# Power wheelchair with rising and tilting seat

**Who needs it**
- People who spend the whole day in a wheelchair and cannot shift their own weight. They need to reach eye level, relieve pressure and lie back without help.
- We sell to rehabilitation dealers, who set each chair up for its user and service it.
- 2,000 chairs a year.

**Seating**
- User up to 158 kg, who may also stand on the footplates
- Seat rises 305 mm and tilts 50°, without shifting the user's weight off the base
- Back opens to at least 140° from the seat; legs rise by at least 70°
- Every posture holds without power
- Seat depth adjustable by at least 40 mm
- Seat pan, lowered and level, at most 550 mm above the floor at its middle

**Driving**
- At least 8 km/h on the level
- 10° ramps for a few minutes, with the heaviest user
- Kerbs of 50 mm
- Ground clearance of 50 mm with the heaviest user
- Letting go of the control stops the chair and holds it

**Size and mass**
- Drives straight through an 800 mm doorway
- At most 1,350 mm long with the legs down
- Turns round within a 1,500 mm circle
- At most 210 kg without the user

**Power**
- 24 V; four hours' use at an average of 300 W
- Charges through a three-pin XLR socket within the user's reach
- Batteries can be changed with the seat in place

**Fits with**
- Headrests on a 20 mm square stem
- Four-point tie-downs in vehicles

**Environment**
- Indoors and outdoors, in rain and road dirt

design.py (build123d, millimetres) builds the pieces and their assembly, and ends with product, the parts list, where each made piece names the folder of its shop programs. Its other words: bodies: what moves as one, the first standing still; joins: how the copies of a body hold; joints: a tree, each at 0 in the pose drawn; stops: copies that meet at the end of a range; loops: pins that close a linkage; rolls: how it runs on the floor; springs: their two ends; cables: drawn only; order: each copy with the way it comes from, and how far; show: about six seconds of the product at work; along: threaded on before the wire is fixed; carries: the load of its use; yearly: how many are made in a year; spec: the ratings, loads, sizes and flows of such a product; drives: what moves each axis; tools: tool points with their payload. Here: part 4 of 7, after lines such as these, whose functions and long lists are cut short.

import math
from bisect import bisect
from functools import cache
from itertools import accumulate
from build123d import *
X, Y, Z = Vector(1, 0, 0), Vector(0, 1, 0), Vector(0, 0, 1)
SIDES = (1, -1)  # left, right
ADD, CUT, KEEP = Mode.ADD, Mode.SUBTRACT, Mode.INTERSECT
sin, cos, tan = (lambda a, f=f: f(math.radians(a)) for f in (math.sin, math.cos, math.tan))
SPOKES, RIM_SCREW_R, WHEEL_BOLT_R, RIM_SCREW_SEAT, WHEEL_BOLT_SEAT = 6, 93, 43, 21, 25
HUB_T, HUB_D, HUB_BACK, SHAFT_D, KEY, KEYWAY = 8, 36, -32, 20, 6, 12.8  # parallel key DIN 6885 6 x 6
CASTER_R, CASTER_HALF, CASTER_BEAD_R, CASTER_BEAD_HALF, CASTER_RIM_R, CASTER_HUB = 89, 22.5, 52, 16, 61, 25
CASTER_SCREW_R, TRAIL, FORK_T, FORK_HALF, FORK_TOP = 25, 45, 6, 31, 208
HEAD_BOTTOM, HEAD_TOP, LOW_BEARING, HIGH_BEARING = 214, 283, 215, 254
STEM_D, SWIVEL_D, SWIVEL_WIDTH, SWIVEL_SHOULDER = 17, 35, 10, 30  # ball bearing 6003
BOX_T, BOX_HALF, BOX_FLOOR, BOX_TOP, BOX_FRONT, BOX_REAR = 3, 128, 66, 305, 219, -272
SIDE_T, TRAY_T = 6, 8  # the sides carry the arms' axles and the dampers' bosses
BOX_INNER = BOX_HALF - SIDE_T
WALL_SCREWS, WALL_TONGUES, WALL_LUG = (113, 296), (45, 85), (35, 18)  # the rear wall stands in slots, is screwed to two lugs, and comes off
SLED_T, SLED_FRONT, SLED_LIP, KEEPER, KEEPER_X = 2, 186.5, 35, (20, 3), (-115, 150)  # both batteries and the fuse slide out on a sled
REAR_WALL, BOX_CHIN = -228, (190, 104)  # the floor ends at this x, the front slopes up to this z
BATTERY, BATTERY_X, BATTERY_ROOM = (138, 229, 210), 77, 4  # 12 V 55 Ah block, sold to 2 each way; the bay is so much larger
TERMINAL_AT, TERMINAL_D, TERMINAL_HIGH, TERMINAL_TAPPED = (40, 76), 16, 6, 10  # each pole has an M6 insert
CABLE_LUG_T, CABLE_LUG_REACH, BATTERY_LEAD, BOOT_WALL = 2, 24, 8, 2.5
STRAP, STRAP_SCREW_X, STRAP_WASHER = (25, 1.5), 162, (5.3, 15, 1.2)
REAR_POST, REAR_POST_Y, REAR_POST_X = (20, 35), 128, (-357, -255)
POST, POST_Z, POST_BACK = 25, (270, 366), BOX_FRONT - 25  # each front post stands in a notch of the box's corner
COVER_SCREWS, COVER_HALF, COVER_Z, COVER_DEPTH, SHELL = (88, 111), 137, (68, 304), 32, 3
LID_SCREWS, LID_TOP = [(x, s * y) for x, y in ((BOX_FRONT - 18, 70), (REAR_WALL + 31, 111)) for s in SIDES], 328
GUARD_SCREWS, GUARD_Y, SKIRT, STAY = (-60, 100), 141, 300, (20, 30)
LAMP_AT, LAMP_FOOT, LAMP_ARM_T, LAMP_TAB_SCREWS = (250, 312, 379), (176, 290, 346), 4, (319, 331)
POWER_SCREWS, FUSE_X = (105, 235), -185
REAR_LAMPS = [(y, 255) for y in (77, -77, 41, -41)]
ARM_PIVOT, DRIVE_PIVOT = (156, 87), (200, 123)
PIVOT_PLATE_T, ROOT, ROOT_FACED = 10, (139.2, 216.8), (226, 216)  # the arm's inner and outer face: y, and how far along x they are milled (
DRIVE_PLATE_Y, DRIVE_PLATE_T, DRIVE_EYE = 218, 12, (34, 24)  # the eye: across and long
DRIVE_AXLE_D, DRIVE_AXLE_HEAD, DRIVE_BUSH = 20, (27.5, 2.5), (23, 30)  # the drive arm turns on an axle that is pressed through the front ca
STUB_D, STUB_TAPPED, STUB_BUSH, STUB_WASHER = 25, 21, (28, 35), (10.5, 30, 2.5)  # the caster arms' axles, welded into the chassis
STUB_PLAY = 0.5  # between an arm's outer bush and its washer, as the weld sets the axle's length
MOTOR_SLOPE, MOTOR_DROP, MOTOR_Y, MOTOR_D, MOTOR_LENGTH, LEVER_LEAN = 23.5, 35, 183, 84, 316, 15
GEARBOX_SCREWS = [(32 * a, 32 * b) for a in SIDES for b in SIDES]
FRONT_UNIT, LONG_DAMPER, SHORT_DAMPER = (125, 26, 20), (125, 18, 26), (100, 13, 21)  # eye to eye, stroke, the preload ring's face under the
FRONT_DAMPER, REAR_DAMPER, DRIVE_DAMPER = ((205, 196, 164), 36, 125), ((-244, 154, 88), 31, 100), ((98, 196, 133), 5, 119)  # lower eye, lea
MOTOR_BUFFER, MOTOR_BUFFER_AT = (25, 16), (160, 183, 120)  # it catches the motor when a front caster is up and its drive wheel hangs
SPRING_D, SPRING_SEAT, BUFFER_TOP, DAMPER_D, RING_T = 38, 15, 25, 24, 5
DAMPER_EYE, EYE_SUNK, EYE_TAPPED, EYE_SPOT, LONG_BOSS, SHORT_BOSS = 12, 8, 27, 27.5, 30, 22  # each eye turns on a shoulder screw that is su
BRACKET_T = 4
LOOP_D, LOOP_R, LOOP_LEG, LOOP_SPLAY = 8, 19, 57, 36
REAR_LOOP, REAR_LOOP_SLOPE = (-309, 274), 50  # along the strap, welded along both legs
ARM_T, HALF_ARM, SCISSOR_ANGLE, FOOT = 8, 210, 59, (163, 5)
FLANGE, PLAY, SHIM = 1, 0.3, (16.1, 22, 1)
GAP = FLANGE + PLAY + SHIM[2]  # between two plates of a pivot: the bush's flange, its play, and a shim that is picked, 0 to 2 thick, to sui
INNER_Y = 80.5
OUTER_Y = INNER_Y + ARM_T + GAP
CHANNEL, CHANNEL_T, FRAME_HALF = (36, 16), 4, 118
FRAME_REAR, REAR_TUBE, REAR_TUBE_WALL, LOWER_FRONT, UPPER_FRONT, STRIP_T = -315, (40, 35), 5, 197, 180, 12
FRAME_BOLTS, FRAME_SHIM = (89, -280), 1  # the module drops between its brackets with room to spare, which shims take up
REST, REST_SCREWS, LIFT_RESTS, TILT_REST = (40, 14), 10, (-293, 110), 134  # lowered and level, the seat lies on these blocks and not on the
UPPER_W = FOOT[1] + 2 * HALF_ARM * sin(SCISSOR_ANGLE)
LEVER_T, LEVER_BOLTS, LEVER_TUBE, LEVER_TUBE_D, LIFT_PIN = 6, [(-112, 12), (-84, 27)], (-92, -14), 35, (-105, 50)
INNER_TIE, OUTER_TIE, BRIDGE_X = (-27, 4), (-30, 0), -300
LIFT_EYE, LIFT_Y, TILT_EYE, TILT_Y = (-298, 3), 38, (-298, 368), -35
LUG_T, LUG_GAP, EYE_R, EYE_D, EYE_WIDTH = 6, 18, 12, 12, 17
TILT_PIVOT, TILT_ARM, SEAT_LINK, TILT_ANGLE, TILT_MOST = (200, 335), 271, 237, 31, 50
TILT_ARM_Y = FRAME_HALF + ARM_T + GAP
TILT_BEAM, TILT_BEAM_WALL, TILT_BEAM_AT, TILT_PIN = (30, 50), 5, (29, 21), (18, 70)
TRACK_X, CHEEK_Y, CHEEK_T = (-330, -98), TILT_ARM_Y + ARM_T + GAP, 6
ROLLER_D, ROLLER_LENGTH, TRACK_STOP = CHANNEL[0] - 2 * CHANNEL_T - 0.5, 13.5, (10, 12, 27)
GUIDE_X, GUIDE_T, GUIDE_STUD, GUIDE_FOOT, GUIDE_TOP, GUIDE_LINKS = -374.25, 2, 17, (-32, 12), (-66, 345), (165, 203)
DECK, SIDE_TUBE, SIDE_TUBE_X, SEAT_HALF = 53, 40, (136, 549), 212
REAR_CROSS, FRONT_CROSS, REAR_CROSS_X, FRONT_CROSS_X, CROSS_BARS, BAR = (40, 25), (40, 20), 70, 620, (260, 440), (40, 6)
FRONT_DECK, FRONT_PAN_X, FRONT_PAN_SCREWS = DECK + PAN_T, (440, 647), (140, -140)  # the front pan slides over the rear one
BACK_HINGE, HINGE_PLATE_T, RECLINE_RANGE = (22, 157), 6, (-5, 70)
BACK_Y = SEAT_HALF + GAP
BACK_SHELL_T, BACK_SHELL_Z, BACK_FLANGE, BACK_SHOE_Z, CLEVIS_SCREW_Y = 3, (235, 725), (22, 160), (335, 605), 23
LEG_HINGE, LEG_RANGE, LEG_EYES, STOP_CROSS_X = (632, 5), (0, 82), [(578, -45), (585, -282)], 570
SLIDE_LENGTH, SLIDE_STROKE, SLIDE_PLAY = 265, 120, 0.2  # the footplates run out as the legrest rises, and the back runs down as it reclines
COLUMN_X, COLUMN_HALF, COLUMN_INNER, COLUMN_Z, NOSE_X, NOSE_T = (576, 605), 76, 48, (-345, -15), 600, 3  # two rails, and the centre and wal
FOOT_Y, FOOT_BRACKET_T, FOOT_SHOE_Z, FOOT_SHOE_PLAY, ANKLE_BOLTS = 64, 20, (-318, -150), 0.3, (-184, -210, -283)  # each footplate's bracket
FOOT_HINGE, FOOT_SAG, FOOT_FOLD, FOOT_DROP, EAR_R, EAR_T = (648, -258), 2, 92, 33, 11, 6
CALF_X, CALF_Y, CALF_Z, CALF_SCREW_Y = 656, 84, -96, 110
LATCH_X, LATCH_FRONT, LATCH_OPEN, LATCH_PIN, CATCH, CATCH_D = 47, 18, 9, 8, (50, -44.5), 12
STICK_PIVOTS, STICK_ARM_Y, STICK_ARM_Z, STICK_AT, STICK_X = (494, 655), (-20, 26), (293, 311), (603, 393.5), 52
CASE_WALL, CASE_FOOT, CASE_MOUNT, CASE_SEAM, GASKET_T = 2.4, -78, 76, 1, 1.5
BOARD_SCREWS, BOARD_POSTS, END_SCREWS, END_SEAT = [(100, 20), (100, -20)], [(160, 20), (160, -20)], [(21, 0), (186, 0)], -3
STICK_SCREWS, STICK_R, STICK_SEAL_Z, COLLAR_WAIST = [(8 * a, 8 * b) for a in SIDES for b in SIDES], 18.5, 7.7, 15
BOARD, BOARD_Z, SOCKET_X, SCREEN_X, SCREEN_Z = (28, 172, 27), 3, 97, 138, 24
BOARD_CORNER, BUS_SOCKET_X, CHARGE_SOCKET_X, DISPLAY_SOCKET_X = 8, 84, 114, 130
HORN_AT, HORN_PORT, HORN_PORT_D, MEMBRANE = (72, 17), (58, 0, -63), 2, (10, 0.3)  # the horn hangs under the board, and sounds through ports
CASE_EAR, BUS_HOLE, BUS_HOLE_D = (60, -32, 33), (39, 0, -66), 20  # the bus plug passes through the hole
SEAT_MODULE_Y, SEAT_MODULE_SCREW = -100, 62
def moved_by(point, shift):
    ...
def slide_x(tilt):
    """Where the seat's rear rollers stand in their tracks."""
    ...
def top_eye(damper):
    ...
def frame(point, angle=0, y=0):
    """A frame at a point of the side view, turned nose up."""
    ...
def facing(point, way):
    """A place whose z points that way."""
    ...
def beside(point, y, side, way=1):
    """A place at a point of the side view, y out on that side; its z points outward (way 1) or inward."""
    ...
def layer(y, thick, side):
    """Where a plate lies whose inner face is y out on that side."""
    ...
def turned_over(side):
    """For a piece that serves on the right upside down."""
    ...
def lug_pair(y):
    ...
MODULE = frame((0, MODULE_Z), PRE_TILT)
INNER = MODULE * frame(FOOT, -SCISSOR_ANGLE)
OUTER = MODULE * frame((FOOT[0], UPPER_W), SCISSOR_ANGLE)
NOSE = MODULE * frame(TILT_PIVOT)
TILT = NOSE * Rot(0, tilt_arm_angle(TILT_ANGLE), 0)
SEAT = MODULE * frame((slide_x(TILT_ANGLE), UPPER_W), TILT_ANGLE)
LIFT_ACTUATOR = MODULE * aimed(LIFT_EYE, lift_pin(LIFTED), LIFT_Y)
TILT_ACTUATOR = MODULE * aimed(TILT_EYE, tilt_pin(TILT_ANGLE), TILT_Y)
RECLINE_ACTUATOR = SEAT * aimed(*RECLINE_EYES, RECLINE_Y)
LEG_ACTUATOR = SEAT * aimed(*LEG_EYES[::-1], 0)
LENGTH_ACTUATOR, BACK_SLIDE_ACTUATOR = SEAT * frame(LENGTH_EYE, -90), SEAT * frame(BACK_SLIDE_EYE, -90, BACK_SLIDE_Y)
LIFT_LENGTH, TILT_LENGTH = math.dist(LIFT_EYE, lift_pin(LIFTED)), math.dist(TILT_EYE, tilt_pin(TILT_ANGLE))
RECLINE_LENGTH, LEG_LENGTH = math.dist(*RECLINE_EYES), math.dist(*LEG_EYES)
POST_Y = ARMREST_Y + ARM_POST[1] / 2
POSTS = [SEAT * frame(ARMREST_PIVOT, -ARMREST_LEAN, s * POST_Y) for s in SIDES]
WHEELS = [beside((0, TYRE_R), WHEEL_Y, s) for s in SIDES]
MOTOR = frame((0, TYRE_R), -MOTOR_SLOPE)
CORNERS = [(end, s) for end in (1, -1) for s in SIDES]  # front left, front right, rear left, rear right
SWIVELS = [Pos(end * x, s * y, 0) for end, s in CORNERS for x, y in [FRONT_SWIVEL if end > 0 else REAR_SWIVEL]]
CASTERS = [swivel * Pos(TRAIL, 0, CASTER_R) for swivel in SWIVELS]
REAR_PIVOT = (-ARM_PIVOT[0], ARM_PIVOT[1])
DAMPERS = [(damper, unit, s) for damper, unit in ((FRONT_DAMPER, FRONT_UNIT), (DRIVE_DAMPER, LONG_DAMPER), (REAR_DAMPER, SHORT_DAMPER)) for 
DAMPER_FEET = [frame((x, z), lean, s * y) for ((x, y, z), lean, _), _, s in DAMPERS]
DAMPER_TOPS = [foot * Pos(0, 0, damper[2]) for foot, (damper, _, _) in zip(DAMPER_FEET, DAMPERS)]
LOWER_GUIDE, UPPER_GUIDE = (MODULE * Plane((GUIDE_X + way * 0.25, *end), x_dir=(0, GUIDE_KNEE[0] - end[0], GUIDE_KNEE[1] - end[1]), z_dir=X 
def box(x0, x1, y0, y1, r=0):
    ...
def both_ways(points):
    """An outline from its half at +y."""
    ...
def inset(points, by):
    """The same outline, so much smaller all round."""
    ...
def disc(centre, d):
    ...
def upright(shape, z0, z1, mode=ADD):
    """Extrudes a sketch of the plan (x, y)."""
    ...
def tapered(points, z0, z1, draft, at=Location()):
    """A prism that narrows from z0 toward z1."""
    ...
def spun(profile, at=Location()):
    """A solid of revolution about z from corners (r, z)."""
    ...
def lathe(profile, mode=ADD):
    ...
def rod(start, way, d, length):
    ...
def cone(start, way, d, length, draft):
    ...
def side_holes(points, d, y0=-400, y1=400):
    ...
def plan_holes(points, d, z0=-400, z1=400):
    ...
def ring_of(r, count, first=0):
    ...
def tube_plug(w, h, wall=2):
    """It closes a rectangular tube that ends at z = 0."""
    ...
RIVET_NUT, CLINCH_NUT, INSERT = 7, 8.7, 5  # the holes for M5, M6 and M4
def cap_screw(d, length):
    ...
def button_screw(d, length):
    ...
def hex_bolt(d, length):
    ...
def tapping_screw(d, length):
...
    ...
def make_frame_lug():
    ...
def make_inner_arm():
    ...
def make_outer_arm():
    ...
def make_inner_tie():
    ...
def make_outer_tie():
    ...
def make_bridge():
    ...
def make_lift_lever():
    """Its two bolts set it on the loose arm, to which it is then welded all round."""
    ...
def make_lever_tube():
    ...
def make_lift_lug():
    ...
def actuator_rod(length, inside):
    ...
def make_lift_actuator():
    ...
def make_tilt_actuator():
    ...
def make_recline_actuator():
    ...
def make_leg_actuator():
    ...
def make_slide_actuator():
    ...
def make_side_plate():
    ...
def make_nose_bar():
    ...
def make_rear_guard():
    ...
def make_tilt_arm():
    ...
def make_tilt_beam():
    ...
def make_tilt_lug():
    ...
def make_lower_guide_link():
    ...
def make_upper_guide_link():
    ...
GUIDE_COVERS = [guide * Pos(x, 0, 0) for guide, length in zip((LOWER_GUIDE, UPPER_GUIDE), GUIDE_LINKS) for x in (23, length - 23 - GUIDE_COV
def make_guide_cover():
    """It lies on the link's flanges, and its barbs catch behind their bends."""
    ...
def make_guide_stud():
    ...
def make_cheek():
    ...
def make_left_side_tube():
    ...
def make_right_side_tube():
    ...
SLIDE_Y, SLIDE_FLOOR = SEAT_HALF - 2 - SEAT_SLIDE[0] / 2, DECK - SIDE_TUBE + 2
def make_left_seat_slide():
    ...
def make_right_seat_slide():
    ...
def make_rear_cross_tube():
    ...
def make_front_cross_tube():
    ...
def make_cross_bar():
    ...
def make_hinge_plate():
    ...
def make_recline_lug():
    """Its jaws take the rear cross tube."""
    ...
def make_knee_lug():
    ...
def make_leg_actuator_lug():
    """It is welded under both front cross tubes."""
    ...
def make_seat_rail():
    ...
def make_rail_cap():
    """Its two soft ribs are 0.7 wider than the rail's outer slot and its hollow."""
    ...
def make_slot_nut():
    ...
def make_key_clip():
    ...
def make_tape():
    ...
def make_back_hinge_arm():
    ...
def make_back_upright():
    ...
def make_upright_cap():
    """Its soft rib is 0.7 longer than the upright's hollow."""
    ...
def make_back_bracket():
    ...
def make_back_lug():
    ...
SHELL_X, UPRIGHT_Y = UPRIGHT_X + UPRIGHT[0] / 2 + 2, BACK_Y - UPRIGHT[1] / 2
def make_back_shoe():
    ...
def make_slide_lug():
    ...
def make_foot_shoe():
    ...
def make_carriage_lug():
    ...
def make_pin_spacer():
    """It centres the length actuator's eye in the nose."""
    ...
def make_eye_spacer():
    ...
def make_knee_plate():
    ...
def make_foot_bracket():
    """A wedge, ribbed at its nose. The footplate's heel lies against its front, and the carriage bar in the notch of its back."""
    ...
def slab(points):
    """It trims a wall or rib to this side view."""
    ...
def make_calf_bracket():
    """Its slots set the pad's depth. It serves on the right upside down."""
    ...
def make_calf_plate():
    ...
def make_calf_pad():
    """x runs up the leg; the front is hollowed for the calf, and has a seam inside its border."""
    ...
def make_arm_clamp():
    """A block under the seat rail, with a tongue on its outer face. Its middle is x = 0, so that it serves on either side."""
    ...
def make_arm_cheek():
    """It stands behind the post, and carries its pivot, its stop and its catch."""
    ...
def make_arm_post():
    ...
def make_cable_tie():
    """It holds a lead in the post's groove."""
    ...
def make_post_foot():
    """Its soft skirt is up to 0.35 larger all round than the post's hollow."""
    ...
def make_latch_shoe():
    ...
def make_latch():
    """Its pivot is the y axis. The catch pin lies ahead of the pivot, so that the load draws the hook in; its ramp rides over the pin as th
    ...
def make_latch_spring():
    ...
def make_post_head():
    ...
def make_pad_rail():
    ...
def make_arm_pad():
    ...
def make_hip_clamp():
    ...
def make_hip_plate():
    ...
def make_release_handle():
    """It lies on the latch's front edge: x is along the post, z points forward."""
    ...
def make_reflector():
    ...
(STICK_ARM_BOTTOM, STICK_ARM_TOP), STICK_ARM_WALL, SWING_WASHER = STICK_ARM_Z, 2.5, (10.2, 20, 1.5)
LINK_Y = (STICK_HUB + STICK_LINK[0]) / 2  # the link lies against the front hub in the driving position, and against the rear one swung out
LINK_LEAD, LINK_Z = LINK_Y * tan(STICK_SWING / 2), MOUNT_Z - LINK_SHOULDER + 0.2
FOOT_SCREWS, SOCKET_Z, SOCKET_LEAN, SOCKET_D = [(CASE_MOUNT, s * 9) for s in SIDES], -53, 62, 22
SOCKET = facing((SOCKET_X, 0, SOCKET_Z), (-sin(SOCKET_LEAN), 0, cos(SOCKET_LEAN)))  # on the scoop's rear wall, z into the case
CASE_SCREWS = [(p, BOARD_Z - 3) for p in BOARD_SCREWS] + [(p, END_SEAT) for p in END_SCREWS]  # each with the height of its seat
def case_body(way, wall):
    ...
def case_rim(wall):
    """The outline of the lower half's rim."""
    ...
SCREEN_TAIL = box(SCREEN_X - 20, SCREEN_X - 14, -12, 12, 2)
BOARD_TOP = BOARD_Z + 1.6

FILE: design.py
def make_upper_shell():
    screen, bore = box(SCREEN_X - 27, SCREEN_X + 27, -21, 21, 4), STICK_R + 0.2
    with BuildPart() as part:
        add(case_body(1, 0))
        add(case_body(1, CASE_WALL), mode=CUT)
        upright(box(0, 220, -50, 50), -1, CASE_SEAM, CUT)
        add([cone((*p, BOARD_TOP), Z, 6.4, 45, -0.6) & case_body(1, CASE_WALL / 2) for p in BOARD_SCREWS + BOARD_POSTS])
        add([cone((*p, BOARD_TOP), Z, 2.5, SCREEN_Z - CASE_WALL - BOARD_TOP, 0.5) for p in BOARD_SCREWS + BOARD_POSTS], mode=CUT)
        add([cone((*p, 0), Z, 6.4, 45, -0.6) & case_body(1, CASE_WALL / 2) for p in END_SCREWS])
        add([cone((*p, 0), Z, 2.5, deep, 0.5) for p, deep in zip(END_SCREWS, (11, 17.5))], mode=CUT)
        add(tapered(inset(screen, -2.4), SCREEN_Z - CASE_WALL, 50, -1) & case_body(1, CASE_WALL / 2))
        add(tapered(screen, SCREEN_Z, 55, -2), mode=CUT)
        upright(SCREEN_TAIL, SCREEN_Z - CASE_WALL, SCREEN_Z, CUT)
        add(cone((STICK_X, 0, 7.5), Z, 2 * (bore + CASE_WALL), 25, -0.6) & case_body(1, CASE_WALL / 2))  # a collar steadies the stick, whose O-ring seals in it
        add(spun([(0, 7), (bore + 1, 7), (bore + 0.07, 9), (bore, COLLAR_WAIST), (bore + 0.5, 35), (0, 35)], Pos(STICK_X, 0, 0)), mode=CUT)
    return part.part


def make_case_gasket():
    """Closed-cell sponge; the bosses meet when it is squeezed by a third."""
    with BuildPart() as part:
        upright(case_rim(0.1), 0, GASKET_T)
        upright(case_rim(CASE_WALL), 0, GASKET_T, CUT)
    return part.part


HORN_PORTS = [moved_by(p, HORN_PORT) for p in ring_of(2, 3)]


CASE_SOLE, SCOOP, SCOOP_ROOF = box(CASE_MOUNT - 9, CASE_MOUNT + 10, -17, 17, 6), both_ways([(80, 14), (120, 14, 24), (134, 5, 6)]), -37


def scoop(wall):
    """The recess for the charger's plug: a drop in plan, whose rear wall leans forward up to its roof. With wall, the skin round it."""
    rear = lambda z: (SOCKET_X + (z - SOCKET_Z) / tan(SOCKET_LEAN) - wall / sin(SOCKET_LEAN), z)
    roof = SCOOP_ROOF + wall
    return tapered(inset(SCOOP, -wall), -80, -25, 1.5) & slab([rear(-80), (*rear(roof), 3 + wall), (150, roof), (150, -80)])


@cache
def lower_shell_moulding():
    within, (bus_x, _, bus_z) = case_body(-1, CASE_WALL / 2), BUS_HOLE
    with BuildPart() as part:
        add(case_body(-1, 0))
        add(tapered(CASE_SOLE, -55, CASE_FOOT, 4))
        add([tapered(box(CASE_EAR[0] - 6, CASE_EAR[0] + 6, s * 25, s * (CASE_EAR[2] + 0.3), 1), 0, CASE_EAR[1] - 6, 0.5) for s in SIDES])
        add(cone(BUS_HOLE, Z, 28, 30, -1))
        add(case_body(-1, CASE_WALL), mode=CUT)
        add(tapered(inset(CASE_SOLE, CASE_WALL), -55, CASE_FOOT + CASE_WALL, 4), mode=CUT)
        add(cone((bus_x, 0, bus_z + CASE_WALL), Z, 28 - 2 * CASE_WALL, 32, -1), mode=CUT)
        plan_holes([(bus_x, 0)], BUS_HOLE_D, bus_z, bus_z + CASE_WALL)
        add(cone(HORN_PORT, -Z, MEMBRANE[0] + 1, 6, -2) & within)
        plan_holes(HORN_PORTS, HORN_PORT_D, CASE_FOOT, HORN_PORT[2])
        add([tapered(box(x - 4.2, x + 4.2, y - 5.5, y + 5.5, 1), CASE_FOOT + 1, CASE_FOOT + 13, 1) for x, y in FOOT_SCREWS])
        add([cone((*p, BOARD_Z), -Z, d, 70, -0.8) & (within + rod((*p, 0), Z, 14, 5)) for places, d in ((BOARD_SCREWS, 9.6), (BOARD_POSTS, 4.6)) for p in places])
        add([tapered(box(x - 5.3, x + 5.3, y - 5.3, y + 5.3, 1.5), -25, -70, -0.8) & within for x, y in BOARD_SCREWS])  # square feet tie them to the scoop and the wall
        add([cone((*p, BOARD_Z), Z, 3, 1.4, 2) for p in BOARD_POSTS])  # they place the board
        add(tapered(box(0, END_SCREWS[0][0] + 4.8, -4.8, 4.8, 1.5), 0, -70, -0.8) & within)
        add(cone((*END_SCREWS[1], 0), -Z, 9.6, 70, -0.8) & within)
        add([tapered(box(STICK_X - 0.7, STICK_X + 0.7, s * 21, s * 42), BOARD_Z, -60, -0.5) & (within + rod((STICK_X, 0, 0), Z, 56, 5)) for s in SIDES])  # ribs under the stick
        add([tapered(box(CASE_EAR[0] - 6, CASE_EAR[0] + 6, s * 28, s * 42), CASE_EAR[1] + 5, -60, -0.5) & within for s in SIDES])  # pads for the inserts
        for s in SIDES:
            upright(box(STICK_X - 2, STICK_X + 2, s * 28, s * 45), 0, BOARD_Z, CUT)
        add([cone((*p, seat), -Z, 6, 75, -0.6) for p, seat in CASE_SCREWS], mode=CUT)
        plan_holes(BOARD_SCREWS + END_SCREWS, 3.3)
        add(tapered(box(END_SCREWS[0][0] - 2, END_SCREWS[0][0] + 2, 0, 3.6), 0, -0.6, 2), mode=CUT)  # it clears the upper shell's gate
        plan_holes(FOOT_SCREWS, 3.4)
        add(scoop(CASE_WALL) & within)
        add(scoop(0), mode=CUT)
    return part.part


def make_lower_shell():
    with BuildPart() as part:
        add(lower_shell_moulding())
        side_holes([CASE_EAR[:2]], INSERT)
        add(SOCKET * rod((0, 0, -1), Z, SOCKET_D, CASE_WALL + 2), mode=CUT)
    return part.part


def make_lead_grommet():
    """It is slit, and grips the bus lead."""
    r = BUS_HOLE_D / 2
    with BuildPart() as part:
        lathe([(2.5, -2), (r + 2, -2, 1), (r + 2, 0), (r, 0), (r, CASE_WALL), (r + 1, CASE_WALL), (r - 0.2, CASE_WALL + 2), (2.5, CASE_WALL + 2)])
    return part.part


def make_horn_membrane():
    with BuildPart() as part:
        upright(disc((0, 0), MEMBRANE[0]), 0, MEMBRANE[1])
    return part.part


def make_joystick_board():
    with BuildPart() as part:
        upright(box(BOARD[0], BOARD[1], -BOARD[2], BOARD[2], BOARD_CORNER), 0, BOARD_TOP - BOARD_Z)
        plan_holes(BOARD_SCREWS + BOARD_POSTS + [(STICK_X + x, y) for x, y in STICK_SCREWS], 3.2)
    return part.part


def make_stick():
    """It is screwed to the board."""
    r, low, high = STICK_R, STICK_SEAL_Z - 1.3, STICK_SEAL_Z + 1.3
    with BuildPart() as part:
        lathe([(0, 0), (r - 3, 0), (r, 3), (r, low), (r - 1.4, low), (r - 1.4, high), (r, high), (r, 28, 1.5), (13, 32), (18, 38, 1.2), (10, 43), (16, 48, 1.2), (6, 54, 3), (8.5, 66, 20), (7, 77, 4), (0, 77)])
        plan_holes(STICK_SCREWS, 3, 0, 6)
    return part.part


def make_stick_seal():
    with BuildPart() as part:
        Torus(18, 1)
    return part.part


def make_display():
    with BuildPart() as part:
        upright(box(-26.7, 26.7, -20.7, 20.7, 4), 0, 4)
    return part.part


def make_charging_socket():
    """Three-pin XLR; its rim lies on z = 0."""
    r = SOCKET_D / 2
    with BuildPart() as part:
        lathe([(0, 12), (r - 2, 12), (r - 2, 4), (r - 0.05, 3), (r - 0.05, 0), (r + 1, 0), (r + 1, -1), (9.8, -1), (9.8, 2), (8, 2), (8, 0), (0, 0)])
        plan_holes(ring_of(4, 3), 2.4, 0, 8)
    return part.part


# Places

BOTH = list(zip(SIDES, range(2)))
FLIP = Rot(180, 0, 0)
ABOUT = Rot(0, 0, 180)
FRONT_FACE, REAR_FACE = (Plane((x, 0, 0), x_dir=Z, z_dir=way).location for x, way in ((BOX_FRONT, X), (BOX_REAR - 1, -X)))
BACK_FACE = SEAT * Plane((SHELL_X + BACK_SHELL_T, 0, 0), x_dir=Z, z_dir=X).location
CALVES = [SEAT * Plane((CALF_X, s * CALF_Y, CALF_Z), x_dir=Z, z_dir=X).location for s in SIDES]
RIM_HALVES = [caster * facing((0, 0, 0), Y * s) for caster in CASTERS for s in SIDES]
STUBS = [beside(p, BOX_INNER, s) for p in (ARM_PIVOT, REAR_PIVOT) for s in SIDES]
STUB_ENDS = [place * Pos(0, 0, ROOT[1] + FLANGE + STUB_PLAY - BOX_INNER) for place in STUBS] + [beside(DRIVE_PIVOT, DRIVE_AXLE_END, s) for s in SIDES]
FOOT_SCREW_SIDES = (1, 1, -1, -1, -1, -1)  # the head of a lower eye's screw lies outward (1) or inward
FUSE = Pos(FUSE_X, 0, SLED_TOP + TRAY_T) * Rot(0, 0, 90)
# Front left, front right, rear left, rear right: each lug points to the rear, but the last, which faces its neighbour
TERMINALS = [Pos(end * (BATTERY_X + TERMINAL_AT[0]), s * TERMINAL_AT[1], SLED_TOP + POLE_TOP) * (Location() if end == s == -1 else ABOUT) for end, s in CORNERS]
STRAP_SEATS = [Pos(*p, SLED_TOP + TRAY_T + STRAP[1]) for p in STRAP_SCREWS]
SEAT_MODULE = SEAT * Pos(REAR_CROSS_X, SEAT_MODULE_Y, DECK) * Rot(0, 0, -90)
REAR_POST_Z = BOX_TOP + REAR_POST[1] / 2
# On the bushed plate's face, z toward the pin's seat: scissor foot, centre and top, tilt arm's nose and tip, back, knee
PIVOTS = [
    where * beside(point, y, s, way)
    for where, point, y, way in (
        (INNER, (0, 0), INNER_Y + ARM_T, 1),
        (INNER, (-HALF_ARM, 0), INNER_Y + ARM_T, 1),
        (OUTER, (0, 0), OUTER_Y + ARM_T, 1),
        (TILT, (0, 0), TILT_ARM_Y, -1),
        (TILT, (-TILT_ARM, 0), TILT_ARM_Y + ARM_T, 1),
        (SEAT, BACK_HINGE, BACK_Y, -1),
        (SEAT, LEG_HINGE, COLUMN_HALF + ARM_T, 1),
    )
    for s in SIDES
]
MAIN_PIVOTS, STEPPED_PIVOTS = PIVOTS[:2] + PIVOTS[6:8], PIVOTS[2:6] + PIVOTS[8:]
# Where a washer and a thin nut back the pin's seat, and how thick that is
JAMMED = [STEPPED_PIVOTS[k] * Pos(0, 0, GAP + thick) for first, thick in ((0, ARM_T), (4, CHEEK_T), (6, HINGE_PLATE_T), (8, LUG_T)) for k in (first, first + 1)]
EYES = [LIFT_ACTUATOR, LIFT_ACTUATOR * Pos(LIFT_LENGTH, 0, 0), TILT_ACTUATOR, TILT_ACTUATOR * Pos(TILT_LENGTH, 0, 0), RECLINE_ACTUATOR, RECLINE_ACTUATOR * Pos(RECLINE_LENGTH, 0, 0), LEG_ACTUATOR * Pos(LEG_LENGTH, 0, 0)]
EYES += [BACK_SLIDE_ACTUATOR, BACK_SLIDE_ACTUATOR * Pos(SLIDE_LENGTH, 0, 0)]
EYE_SIDES = (-1, -1, 1, 1, -1, -1, -1, -1, -1)  # where each pin's head is
EYE_HALF = LUG_GAP / 2 + LUG_T
# The rollers' pins: inner arms, outer arms, seat
AXLES = [where * beside(point, y, s, way) for where, point, y, way in ((INNER, (-2 * HALF_ARM, 0), INNER_Y, 1), (OUTER, (-2 * HALF_ARM, 0), OUTER_Y, 1), (SEAT, (0, 0), CHEEK_Y + CHEEK_T, -1)) for s in SIDES]
ROLLER_OFFS = [OUTER_Y + ARM_T - INNER_Y] * 2 + [ARM_T] * 2 + [CHEEK_T + PLAY] * 2
RESTS = [MODULE * Pos(x, s * REST_Y, w + CHANNEL[0] / 2) for w, places in ((FOOT[1], LIFT_RESTS), (UPPER_W, [TILT_REST])) for x in places for s in SIDES]


def outboard(point, side):
    """For a piece that points toward +y: at that point on the left, or turned about on the right."""
    return Pos(point[0], side * point[1], point[2]) * (Location() if side > 0 else ABOUT)


def on_rear_wall(y, z, off=0):
    return Plane((REAR_WALL - off, y, z), x_dir=-Y, z_dir=-X).location


POWER_SEATS = [on_rear_wall(s * POWER_SCREWS[0], POWER_SCREWS[1]) for s in SIDES]

SPACER_SEATS = [on_rear_wall(s * COVER_SCREWS[0], COVER_SCREWS[1]) for s in SIDES]
COVER_SEATS = [face * Pos(COVER_SCREWS[1], s * COVER_SCREWS[0], 0) for face in (FRONT_FACE, REAR_FACE) for s in SIDES]
COVER_SEATS += [Pos(x, y, BOX_TOP) for x, y in LID_SCREWS] + [Pos(x, s * GUARD_Y, SKIRT) for s in SIDES for x in GUARD_SCREWS]
SEAT_MODULE_SEATS = [SEAT_MODULE * Pos(s * SEAT_MODULE_SCREW, 0, 0) for s in SIDES]
# Front wall (4), rear wall (4), mudguard stays (4), seat (2)
RIVET_NUTS = [*COVER_SEATS[:2], *COVER_SEATS[4:6], *POWER_SEATS, *SPACER_SEATS, *COVER_SEATS[8:], *SEAT_MODULE_SEATS]
LATCHES = [post * Pos(LATCH_X, 0, 0) for post in POSTS]
ARM_PINS, LINK_PINS = ([SEAT * Pos(x + ahead, inward - POST_Y, 0) for x in STICK_PIVOTS] for ahead, inward in ((0, 0), (LINK_LEAD, LINK_Y)))
STICK_NUT_Z = STICK_ARM_BOTTOM - SWING_WASHER[2] - STICK_SPRING[2]  # under a thrust washer and the disc spring
FOOTPLATES = SEAT * frame(FOOT_HINGE, -FOOT_SAG)
FOOT_PINS = [SEAT * beside(FOOT_HINGE, FOOT_Y + FOOT_BRACKET_T / 2, s) for s in SIDES]


if __name__ == "__main__":
    box_side, battery, rear_post, front_post, post_gusset, pivot_plate = make_box_side(), make_battery(), make_rear_post(), make_front_post(), make_post_gusset(), make_front_pivot_plate()
    front_seat_bracket, rear_seat_bracket, mudguard_stay, loop, motor_buffer = make_front_seat_bracket(), make_rear_seat_bracket(), make_mudguard_stay(), make_tie_down_loop(), make_motor_buffer()
    keeper, notch_grommet, side_grommet, rivet_nut, clinch_nut, insert = make_battery_keeper(), make_notch_grommet(), grommet(SIDE_T, GROMMET_D), make_rivet_nut(), make_clinch_nut(), make_insert()
    wall_lug, cable_lug, terminal_boot, track_stop = make_wall_lug(), make_cable_lug(), make_terminal_boot(), make_track_stop()
    rear_pivot_plate, arm_stub, drive_stub, long_boss, short_boss = make_rear_pivot_plate(), make_arm_stub(), make_drive_stub(), make_long_damper_boss(), make_short_damper_boss()
    long_damper, long_rod, short_damper, short_rod, buffer = damper_body(*LONG_DAMPER), damper_rod(*LONG_DAMPER), damper_body(*SHORT_DAMPER), damper_rod(*SHORT_DAMPER), make_damper_buffer()
    front_damper, front_rod, front_spring, drive_spring, rear_spring = damper_body(*FRONT_UNIT), damper_rod(*FRONT_UNIT), make_front_spring(), make_drive_spring(), make_rear_spring()
    rear_lamp, cover_spacer, headlamp_lens, indicator_lens = make_rear_lamp(), make_cover_spacer(), make_headlamp_lens(), make_indicator_lens()
    swivel_cap, fork, stem, caster_rim, caster_tyre = make_swivel_cap(), make_fork(), make_caster_stem(), make_caster_rim(), make_caster_tyre()
    stem_spacer, bearing_spacer, axle_spacer, bush = make_stem_spacer(), make_bearing_spacer(), make_axle_spacer(), flanged_bush(PIN_D, 18, 24, 9)
    lever, shaft, hub, hub_flange = make_freewheel_lever(), make_output_shaft(), make_hub(), make_hub_flange()
    outer_rim, inner_rim, drive_tyre = make_outer_rim(), make_inner_rim(), make_drive_tyre()
    lower_channel, upper_channel, track, frame_tube, frame_lug = make_lower_channel(), make_upper_channel(), make_tilt_track(), make_frame_tube(), make_frame_lug()
    foot_block, pivot_boss, roller_boss, roller, pin, lift_rest, tilt_rest = make_foot_block(), make_pivot_boss(), make_roller_boss(), make_roller(), make_pivot_pin(), make_lift_rest(), make_tilt_rest()
    main_pin = make_main_pivot_pin()
    inner_arm, outer_arm, lift_lever, lift_lug, long_pin, short_pin = make_inner_arm(), make_outer_arm(), make_lift_lever(), make_lift_lug(), make_long_roller_pin(), make_short_roller_pin()
    side_plate, tilt_arm, tilt_lug, guide_stud, guide_cover = make_side_plate(), make_tilt_arm(), make_tilt_lug(), make_guide_stud(), make_guide_cover()
    rail_plug = tube_plug(*REAR_POST)
    cheek, cross_bar, hinge_plate, recline_lug, knee_lug, leg_lug = make_cheek(), make_cross_bar(), make_hinge_plate(), make_recline_lug(), make_knee_lug(), make_leg_actuator_lug()
    seat_rail, rail_cap, slot_nut, tape, key_clip = make_seat_rail(), make_rail_cap(), make_slot_nut(), make_tape(), make_key_clip()
    hinge_arm, back_upright, back_bracket, back_lug = make_back_hinge_arm(), make_back_upright(), make_back_bracket(), make_back_lug()
    eye_spacer, knee_plate, foot_bracket, calf_bracket, calf_plate, calf_pad = make_eye_spacer(), make_knee_plate(), make_foot_bracket(), make_calf_bracket(), make_calf_plate(), make_calf_pad()
    front_cross_tube, carriage_lug, foot_shoe, pin_spacer, back_shoe, slide_lug = make_front_cross_tube(), make_carriage_lug(), make_foot_shoe(), make_pin_spacer(), make_back_shoe(), make_slide_lug()
    slide_actuator, slide_rod = make_slide_actuator(), actuator_rod(SLIDE_LENGTH, 212)
    arm_post, post_head, pad_rail, arm_pad, armrest_pin = make_arm_post(), make_post_head(), make_pad_rail(), make_arm_pad(), make_armrest_pin()
    hip_clamp, hip_plate, handle, reflector, upright_cap = make_hip_clamp(), make_hip_plate(), make_release_handle(), make_reflector(), make_upright_cap()
    arm_clamp, arm_cheek, cable_tie, post_foot, latch_shoe, latch, latch_spring = make_arm_clamp(), make_arm_cheek(), make_cable_tie(), make_post_foot(), make_latch_shoe(), make_latch(), make_latch_spring()

    assembly = Compound(children=[
        Location() * make_box_floor(),  # Box floor-1
        *[layer(BOX_INNER, SIDE_T, s) * box_side for s in SIDES],  # Box side
        Pos(BOX_FRONT, 0, 0) * make_front_wall(),  # Front wall-1
        Pos(REAR_WALL, 0, 0) * make_rear_wall(),  # Rear wall-1
        Location() * make_top_bar(),  # Top bar-1
        *[Pos(REAR_WALL + BOX_T, s * WALL_LUG_Y, WALL_SCREWS[1]) * turned_over(s) * wall_lug for s in SIDES],  # Wall lug
        *[on_rear_wall(s * WALL_SCREWS[0], WALL_SCREWS[1]) * button_screw(6, 16) for s in SIDES],  # Wall screw
        *[place * rivet_nut for place in RIVET_NUTS],  # Rivet nut
        Location() * make_battery_sled(),  # Battery sled-1
        Pos(0, 0, SLED_TOP) * make_battery_tray(),  # Battery tray-1
        *[outboard((s * BATTERY_X, 0, SLED_TOP), s) * battery for s in SIDES],  # Battery
        *[place * cable_lug for place in TERMINALS],  # Cable lug
        *[place * Pos(0, 0, CABLE_LUG_T) * ring(6.4, 12, 1.6) for place in TERMINALS],  # Terminal washer
        *[place * Pos(0, 0, CABLE_LUG_T + 1.6) * hex_bolt(6, 12) for place in TERMINALS],  # Terminal screw
        *[place * Pos(0, 0, -TERMINAL_HIGH) * terminal_boot for place in TERMINALS],  # Terminal boot
        Pos(0, 0, SLED_TOP) * make_battery_strap(),  # Battery strap-1
        *[place * ring(*STRAP_WASHER) for place in STRAP_SEATS],  # Strap washer
        *[place * Pos(0, 0, STRAP_WASHER[2]) * button_screw(5, 10) for place in STRAP_SEATS],  # Strap screw
        *[Pos(0, 0, SLED_TOP + BATTERY[2] + BATTERY_ROOM) * layer(BOX_INNER - KEEPER[0], KEEPER[0], s) * keeper for s in SIDES],  # Battery keeper
        *[Pos(0, s * REAR_POST_Y, REAR_POST_Z) * rear_post for s in SIDES],  # Rear seat post
        *[Pos(POST_X, s * (BOX_HALF - POST / 2), 0) * front_post for s in SIDES],  # Front post
        *[Plane((x, s * REAR_POST_Y, REAR_POST_Z), x_dir=Y, z_dir=way).location * rail_plug for x, way in zip(REAR_POST_X, (-X, X)) for s in SIDES],  # Rear post plug
        *[outboard((BOX_FRONT + BRACKET_T * (s < 0), BOX_HALF, POST_Z[1]), s) * post_gusset for s in SIDES],  # Post gusset
        *[layer(FRAME_HALF + FRAME_SHIM, BRACKET_T, s) * front_seat_bracket for s in SIDES],  # Front seat bracket
        *[layer(FRAME_HALF + FRAME_SHIM, BRACKET_T, s) * rear_seat_bracket for s in SIDES],  # Rear seat bracket
        *[layer(BOX_HALF, PIVOT_PLATE_T, s) * pivot_plate for s in SIDES],  # Front pivot plate
        *[frame(REAR_PIVOT) * layer(BOX_HALF, PIVOT_PLATE_T, s) * rear_pivot_plate for s in SIDES],  # Rear pivot plate
        *[place * arm_stub for place in STUBS],  # Caster arm axle
        *[beside(DRIVE_PIVOT, ROOT[0], s) * drive_stub for s in SIDES],  # Drive arm axle
        *[place * ring(*STUB_WASHER) for place in STUB_ENDS],  # Arm washer
        *[place * Pos(0, 0, STUB_WASHER[2]) * hex_bolt(10, 20) for place in STUB_ENDS],  # Arm screw
        *[beside(top_eye(damper), BOX_INNER, s) * long_boss for damper, _, s in DAMPERS[:4]],  # Long damper boss
        *[beside(top_eye(REAR_DAMPER), BOX_INNER, s) * short_boss for s in SIDES],  # Short damper boss
        *[beside(DRIVE_DAMPER[0][::2], DRIVE_DAMPER[0][1] + DAMPER_EYE / 2 + SHORT_BOSS_LENGTH, s, -1) * short_boss for s in SIDES],  # Short damper boss
        *[top * front_damper for top in DAMPER_TOPS[:2]],  # Front damper
        *[foot * front_rod for foot in DAMPER_FEET[:2]],  # Front damper rod
        *[foot * buffer for foot in DAMPER_FEET[:2]],  # Front damper buffer
        *[top * long_damper for top in DAMPER_TOPS[2:4]],  # Long damper
        *[foot * long_rod for foot in DAMPER_FEET[2:4]],  # Long damper rod
        *[foot * buffer for foot in DAMPER_FEET[2:4]],  # Long damper buffer
        *[top * short_damper for top in DAMPER_TOPS[4:]],  # Short damper
        *[foot * short_rod for foot in DAMPER_FEET[4:]],  # Short damper rod
        *[foot * buffer for foot in DAMPER_FEET[4:]],  # Short damper buffer
        *[top * Pos(0, 0, -unit[2]) * ring(DAMPER_D, SPRING_D, RING_T) for top, (_, unit, _) in zip(DAMPER_TOPS, DAMPERS)],  # Preload ring
        *[foot * Pos(0, 0, SPRING_SEAT) * front_spring for foot in DAMPER_FEET[:2]],  # Front spring
        *[foot * Pos(0, 0, SPRING_SEAT) * drive_spring for foot in DAMPER_FEET[2:4]],  # Drive spring
        *[foot * Pos(0, 0, SPRING_SEAT) * rear_spring for foot in DAMPER_FEET[4:]],  # Rear spring
        *[top * beside((0, 0), DAMPER_EYE / 2, s) * shoulder_screw(EYE_D, DAMPER_EYE + EYE_SUNK) for top, (_, _, s) in zip(DAMPER_TOPS, DAMPERS)],  # Damper screw
        *[foot * beside((0, 0), DAMPER_EYE / 2, s * out) * shoulder_screw(EYE_D, DAMPER_EYE + EYE_SUNK) for foot, (_, _, s), out in zip(DAMPER_FEET, DAMPERS, FOOT_SCREW_SIDES)],  # Damper screw
        *[outboard((sum(GUARD_SCREWS) / 2, BOX_HALF, SKIRT), s) * Rot(-90, 0, 0) * mudguard_stay for s in SIDES],  # Mudguard stay
        *[Pos(LOOP_AT[0] + LOOP_D / 2 * sin(LOOP_SPLAY) - LOOP_D * tan(FORGE_DRAFT), s * (DRIVE_PLATE_Y + LOOP_D / 2), LOOP_AT[1]) * Rot(0, 0, s * LOOP_SPLAY) * Rot(90, 0, 0) * loop for s in SIDES],  # Tie-down loop
        *[frame(REAR_LOOP, 180 + REAR_LOOP_SLOPE, s * (BOX_HALF + LOOP_D / 2)) * Rot(90, 0, 0) * loop for s in SIDES],  # Tie-down loop
        *[beside(MOTOR_LEAD_HOLE, BOX_INNER, s) * side_grommet for s in SIDES],  # Side grommet
        on_rear_wall(BATTERY_PLUG, LEAD_HOLE_Z, -BOX_T) * grommet(BOX_T, GROMMET_D),  # Grommet-1
        *[on_rear_wall(s * WALL_NOTCH[0], WALL_NOTCH[1], -BOX_T) * notch_grommet for s in SIDES],  # Notch grommet
        on_rear_wall(0, POWER_SCREWS[1]) * make_power_module(),  # Power module-1
        FUSE * make_fuse_holder(),  # Fuse holder-1
        *[place * cover_spacer for place in SPACER_SEATS],  # Cover spacer
        FRONT_FACE * make_front_cover(),  # Front cover-1
        REAR_FACE * make_rear_cover(),  # Rear cover-1
        *[REAR_FACE * Pos(z, y, COVER_DEPTH) * rear_lamp for y, z in REAR_LAMPS[:2]],  # Rear indicator
        *[REAR_FACE * Pos(z, y, COVER_DEPTH) * rear_lamp for y, z in REAR_LAMPS[2:]],  # Tail lamp
        Pos(0, 0, BOX_TOP) * make_battery_lid(),  # Battery lid-1
        Location() * make_shroud(),  # Shroud-1
        *[place * Pos(0, 0, 4) * button_screw(5, 16) for place in POWER_SEATS],  # Module screw
        FUSE * Pos(0, 0, FUSE_FOOT) * button_screw(5, 12),  # Fuse screw-1
        *[place * Pos(0, 0, SHELL) * button_screw(5, 12) for place in COVER_SEATS],  # Cover screw
        Location() * make_left_lamp_bracket(),  # Left lamp bracket-1
        Location() * make_right_lamp_bracket(),  # Right lamp bracket-1
        *[beside((POST_X, z), BOX_HALF + LAMP_ARM_T, s) * button_screw(5, 16) for s in SIDES for z in LAMP_TAB_SCREWS],  # Lamp bracket screw
        Location() * make_left_lamp(),  # Left lamp-1
        Location() * make_right_lamp(),  # Right lamp-1
        *[facing((LAMP_EYES[0][0], s * LAMP_EYES[0][1], LAMP_AT[2]), X) * headlamp_lens for s in SIDES],  # Headlamp lens
        *[facing((LAMP_EYES[1][0], s * LAMP_EYES[1][1], LAMP_AT[2]), X) * indicator_lens for s in SIDES],  # Indicator lens
        *[facing((LAMP_FOOT[0], s * LAMP_FOOT[1], LAMP_FOOT[2] - LAMP_ARM_T), -Z) * button_screw(5, 16) for s in SIDES],  # Lamp screw

        Location() * make_front_left_arm(),  # Front left caster arm-1
        Location() * make_front_right_arm(),  # Front right caster arm-1
        ABOUT * make_rear_left_arm(),  # Rear left caster arm-1
        ABOUT * make_rear_right_arm(),  # Rear right caster arm-1
        *[beside((end * ARM_PIVOT[0], ARM_PIVOT[1]), y, s, way) * flanged_bush(STUB_D, *STUB_BUSH, 11) for end, s in CORNERS for y, way in zip(ROOT, (-1, 1))],  # Arm bush
        *[Pos(-MOTOR_BUFFER_AT[0], s * MOTOR_BUFFER_AT[1], MOTOR_BUFFER_AT[2]) * motor_buffer for s in SIDES],  # Motor buffer
        *[swivel * Pos(0, 0, z) * ring(23.4, SWIVEL_D, SWIVEL_WIDTH) for swivel in SWIVELS for z in (LOW_BEARING, HIGH_BEARING)],  # Swivel bearing outer ring
        *[swivel * Pos(0, 0, z) * ring(STEM_D, 22.8, SWIVEL_WIDTH) for swivel in SWIVELS for z in (LOW_BEARING, HIGH_BEARING)],  # Swivel bearing inner ring
        *[swivel * Pos(0, 0, LOW_BEARING + SWIVEL_WIDTH) * stem_spacer for swivel in SWIVELS],  # Stem spacer
        *[swivel * fork for swivel in SWIVELS],  # Caster fork
        *[swivel * stem for swivel in SWIVELS],  # Caster stem
        *[swivel * Pos(0, 0, HIGH_BEARING + SWIVEL_WIDTH) * ring(13, 20, 2) for swivel in SWIVELS],  # Stem washer
        *[swivel * Pos(0, 0, HIGH_BEARING + SWIVEL_WIDTH + 2) * lock_nut(12) for swivel in SWIVELS],  # Stem nut
        *[swivel * Pos(0, 0, HEAD_TOP) * swivel_cap for swivel in SWIVELS],  # Swivel cap
        *[caster * Rot(90, 0, 0) * caster_tyre for caster in CASTERS],  # Caster tyre
        *[half * caster_rim for half in RIM_HALVES],  # Caster rim
        *[half * Pos(*p, 3) * tapping_screw(4.2, 13) for half in RIM_HALVES for p in ring_of(CASTER_SCREW_R, 2, 45)],  # Caster rim screw
        *[half * Pos(0, 0, CASTER_HUB - 7) * ring(13.1, 22, 7) for half in RIM_HALVES],  # Caster bearing outer ring
        *[half * Pos(0, 0, CASTER_HUB - 7) * ring(8, 12.5, 7) for half in RIM_HALVES],  # Caster bearing inner ring
        *[half * Pos(0, 0, 7 - CASTER_HUB) * bearing_spacer for half in RIM_HALVES[::2]],  # Bearing spacer
        *[half * Pos(0, 0, CASTER_HUB) * axle_spacer for half in RIM_HALVES],  # Axle spacer
        *[half * Pos(0, 0, FORK_HALF + FORK_T) * hex_bolt(8, 85) for half in RIM_HALVES[::2]],  # Caster axle
        *[half * Pos(0, 0, FORK_HALF + FORK_T) * lock_nut(8) for half in RIM_HALVES[1::2]],  # Axle nut

        Pos(0, DRIVE_PLATE_Y, 0) * make_left_drive_arm(),  # Left drive arm-1
        Pos(0, -DRIVE_PLATE_Y, 0) * make_right_drive_arm(),  # Right drive arm-1
        *[beside(DRIVE_PIVOT, DRIVE_PLATE_Y + y, s, way) * flanged_bush(DRIVE_AXLE_D, *DRIVE_BUSH, 11.5) for s in SIDES for y, way in ((0, -1), (DRIVE_EYE[1], 1))],  # Drive arm bush
        MOTOR * make_left_gearmotor(),  # Left gearmotor-1
        MOTOR * make_right_gearmotor(),  # Right gearmotor-1
        *[wheel * shaft for wheel in WHEELS],  # Gearmotor shaft
        *[MOTOR * facing((-MOTOR_LENGTH, s * MOTOR_Y, -MOTOR_DROP), -X) * Rot(0, 0, 90 - s * (90 + LEVER_LEAN)) * lever for s in SIDES],  # Freewheel lever
        *[MOTOR * beside(p, DRIVE_PLATE_Y + DRIVE_PLATE_T, s) * cap_screw(8, 25) for s in SIDES for p in GEARBOX_SCREWS],  # Gearbox screw
        *[wheel * hub for wheel in WHEELS],  # Hub
        *[wheel * hub_flange for wheel in WHEELS],  # Hub flange
        *[wheel * Pos(0, 0, HUB_T) * ring(13, 24, 2.5) for wheel in WHEELS],  # Hub washer
        *[wheel * Pos(0, 0, HUB_T + 2.5) * lock_nut(12) for wheel in WHEELS],  # Hub nut
        *[wheel * outer_rim for wheel in WHEELS],  # Outer rim
        *[wheel * inner_rim for wheel in WHEELS],  # Inner rim
        *[wheel * drive_tyre for wheel in WHEELS],  # Drive tyre
        *[wheel * Pos(*p, RIM_SCREW_SEAT) * cap_screw(5, 30) for wheel in WHEELS for p in RIM_SCREWS],  # Rim screw
        *[wheel * Pos(*p, WHEEL_BOLT_SEAT) * hex_bolt(8, 25) for wheel in WHEELS for p in WHEEL_BOLTS],  # Wheel bolt

        *[MODULE * Pos(0, s * FRAME_HALF, FOOT[1]) * Rot(90 * s, 0, 0) * lower_channel for s in SIDES],  # Lower channel

        *[MODULE * Pos(0, s * FRAME_HALF, UPPER_W) * Rot(90 * s, 0, 0) * upper_channel for s in SIDES],  # Upper channel
        *[MODULE * Pos(0, s * FRAME_HALF, UPPER_W) * Rot(-90 * s, 0, 0) * track for s in SIDES],  # Tilt track
        *[MODULE * Pos(slide_x(TILT_MOST) + ROLLER_D / 2, s * (FRAME_HALF + CHANNEL_T), UPPER_W) * turned_over(s) * track_stop for s in SIDES],  # Track stop
        *[MODULE * Pos(FRAME_REAR - REAR_TUBE[0] / 2, 0, w) * frame_tube for w in (FOOT[1], UPPER_W)],  # Frame tube
        MODULE * Pos(LOWER_FRONT, 0, FOOT[1]) * make_front_strip(),  # Front strip-1
        *[MODULE * frame(point) * lug * frame_lug for point, y in ((LIFT_EYE, LIFT_Y), (TILT_EYE, TILT_Y)) for lug in lug_pair(y)],  # Frame lug
        *[MODULE * frame(FOOT, 0, s * OUTER_Y) * turned_over(s) * foot_block for s in SIDES],  # Foot block
        *[OUTER * beside((0, 0), OUTER_Y + ARM_T + GAP, s) * pivot_boss for s in SIDES],  # Pivot boss
        *[MODULE * beside((x, FOOT[1]), FRAME_HALF, s) * ring(8.1, 14, FRAME_SHIM) for s in SIDES for x in FRAME_BOLTS],  # Frame shim
        *[MODULE * beside((x, FOOT[1]), FRAME_HALF + FRAME_SHIM + BRACKET_T, s) * button_screw(8, 20) for s in SIDES for x in FRAME_BOLTS],  # Frame bolt
        *[MODULE * beside((x, FOOT[1]), WEB_Y, s, -1) * lock_nut(8) for s in SIDES for x in FRAME_BOLTS],  # Frame nut
        *[place * bush for place in PIVOTS],  # Pivot bush
        *[place * Pos(0, 0, GAP - PIN_LENGTH) * FLIP * main_pin for place in MAIN_PIVOTS],  # Main pivot pin
        *[place * Pos(0, 0, GAP - PIN_LENGTH) * FLIP * pin for place in STEPPED_PIVOTS],  # Pivot pin
        *[place * ring(*PIN_WASHER) for place in JAMMED],  # Pivot washer
        *[place * Pos(0, 0, PIN_WASHER[2]) * thin_nut(10) for place in JAMMED],  # Jam nut
        *[place * Pos(0, 0, GAP - SHIM[2]) * ring(*SHIM) for place in PIVOTS],  # Pivot shim
        *[INNER * layer(INNER_Y, ARM_T, s) * inner_arm for s in SIDES],  # Inner scissor arm
        *[OUTER * layer(OUTER_Y, ARM_T, s) * outer_arm for s in SIDES],  # Outer scissor arm
        INNER * beside(INNER_TIE, INNER_Y, 1, -1) * make_inner_tie(),  # Inner tie-1
        OUTER * beside(OUTER_TIE, OUTER_Y, 1, -1) * make_outer_tie(),  # Outer tie-1
        INNER * Pos(BRIDGE_X, 0, 0) * make_bridge(),  # Scissor bridge-1
        *[INNER * layer(INNER_Y - LEVER_T, LEVER_T, s) * lift_lever for s in SIDES],  # Lift lever
        INNER * beside(LEVER_TUBE, INNER_Y - LEVER_T, 1, -1) * make_lever_tube(),  # Lever tube-1
        *[INNER * lug * lift_lug for lug in lug_pair(LIFT_Y)],  # Lift lug
        *[INNER * beside(p, INNER_Y - LEVER_T, s, -1) * button_screw(10, 14) for s in SIDES for p in LEVER_BOLTS],  # Lever bolt
        *[place * Pos(0, 0, ARM_T) * roller_boss for place in AXLES[:2]],  # Roller boss
        *[place * Pos(0, 0, off + 0.25) * roller for place, off in zip(AXLES, ROLLER_OFFS)],  # Short roller
        *[place * long_pin for place in AXLES[:2]],  # Long roller pin
        *[place * short_pin for place in AXLES[2:]],  # Short roller pin
        *[place * Pos(x, 0, -AXLE_HEAD[1]) * FLIP * button_screw(4, 8) for place in AXLES for x in AXLE_SCREWS],  # Roller pin screw
        *[place * lift_rest for place in RESTS[:4]],  # Lift rest
        *[place * tilt_rest for place in RESTS[4:]],  # Tilt rest
        *[place * Pos(s * REST_SCREWS, 0, REST_FLOOR) * button_screw(4, 12) for place in RESTS for s in SIDES],  # Rest screw
        LIFT_ACTUATOR * make_lift_actuator(),  # Lift actuator-1
        LIFT_ACTUATOR * actuator_rod(LIFT_LENGTH, 300),  # Lift actuator rod-1
        TILT_ACTUATOR * make_tilt_actuator(),  # Tilt actuator-1
        TILT_ACTUATOR * actuator_rod(TILT_LENGTH, 330),  # Tilt actuator rod-1
        RECLINE_ACTUATOR * make_recline_actuator(),  # Recline actuator-1
        RECLINE_ACTUATOR * actuator_rod(RECLINE_LENGTH, 205),  # Recline actuator rod-1
        LEG_ACTUATOR * make_leg_actuator(),  # Legrest actuator-1
        LEG_ACTUATOR * actuator_rod(LEG_LENGTH, 184),  # Legrest actuator rod-1
        *[place * slide_actuator for place in (LENGTH_ACTUATOR, BACK_SLIDE_ACTUATOR)],  # Slide actuator
        *[place * slide_rod for place in (LENGTH_ACTUATOR, BACK_SLIDE_ACTUATOR)],  # Slide actuator rod
        *[place * beside((0, 0), EYE_HALF, s) * shoulder_screw(EYE_D, 30) for place, s in zip(EYES, EYE_SIDES)],  # Eye pin
        *[place * beside((0, 0), EYE_HALF, -s) * lock_nut(10) for place, s in zip(EYES, EYE_SIDES)],  # Eye nut
        *[MODULE * layer(FRAME_HALF, ARM_T, s) * side_plate for s in SIDES],  # Upper side plate
        NOSE * beside((0, 0), 0, 1) * make_nose_bar(),  # Nose bar-1
        MODULE * make_rear_guard(),  # Rear guard-1
        *[TILT * layer(TILT_ARM_Y, ARM_T, s) * tilt_arm for s in SIDES],  # Tilt arm
        NOSE * frame(TILT_BEAM_AT) * make_tilt_beam(),  # Tilt beam-1
        *[NOSE * lug * tilt_lug for lug in lug_pair(TILT_Y)],  # Tilt lug
        LOWER_GUIDE * make_lower_guide_link(),  # Lower cable guide-1
        UPPER_GUIDE * make_upper_guide_link(),  # Upper cable guide-1
        *[place * guide_cover for place in GUIDE_COVERS],  # Guide cover
        *[guide * Pos(0, 0, GUIDE_T + GUIDE_STUD) * FLIP * guide_stud for guide in (LOWER_GUIDE, UPPER_GUIDE)],  # Guide stud
        *[guide * Pos(0, 0, -0.3) * FLIP * button_screw(6, 12) for guide in (LOWER_GUIDE, UPPER_GUIDE)],  # Guide screw
        LOWER_GUIDE * Pos(GUIDE_LINKS[0], 0, GUIDE_T + 0.1) * make_rivet(),  # Guide rivet-1

        *[SEAT * layer(CHEEK_Y, CHEEK_T, s) * cheek for s in SIDES],  # Seat cheek
        SEAT * Pos(0, SEAT_HALF - SIDE_TUBE / 2, DECK - SIDE_TUBE / 2) * make_left_side_tube(),  # Left side tube-1
        SEAT * Pos(0, SIDE_TUBE / 2 - SEAT_HALF, DECK - SIDE_TUBE / 2) * make_right_side_tube(),  # Right side tube-1
        SEAT * Pos(0, SLIDE_Y, SLIDE_FLOOR) * make_left_seat_slide(),  # Left seat slide-1
        SEAT * Pos(0, -SLIDE_Y, SLIDE_FLOOR) * make_right_seat_slide(),  # Right seat slide-1
        SEAT * Pos(REAR_CROSS_X, 0, DECK - REAR_CROSS[1] / 2) * make_rear_cross_tube(),  # Rear cross tube-1
        *[SEAT * Pos(x, 0, FRONT_DECK - FRONT_CROSS[1] / 2) * front_cross_tube for x in (FRONT_CROSS_X, STOP_CROSS_X)],  # Front cross tube
        *[SEAT * Pos(x, 0, DECK - BAR[1] / 2) * cross_bar for x in CROSS_BARS],  # Cross bar
        *[SEAT * layer(SEAT_HALF - HINGE_PLATE_T, HINGE_PLATE_T, s) * hinge_plate for s in SIDES],  # Hinge plate
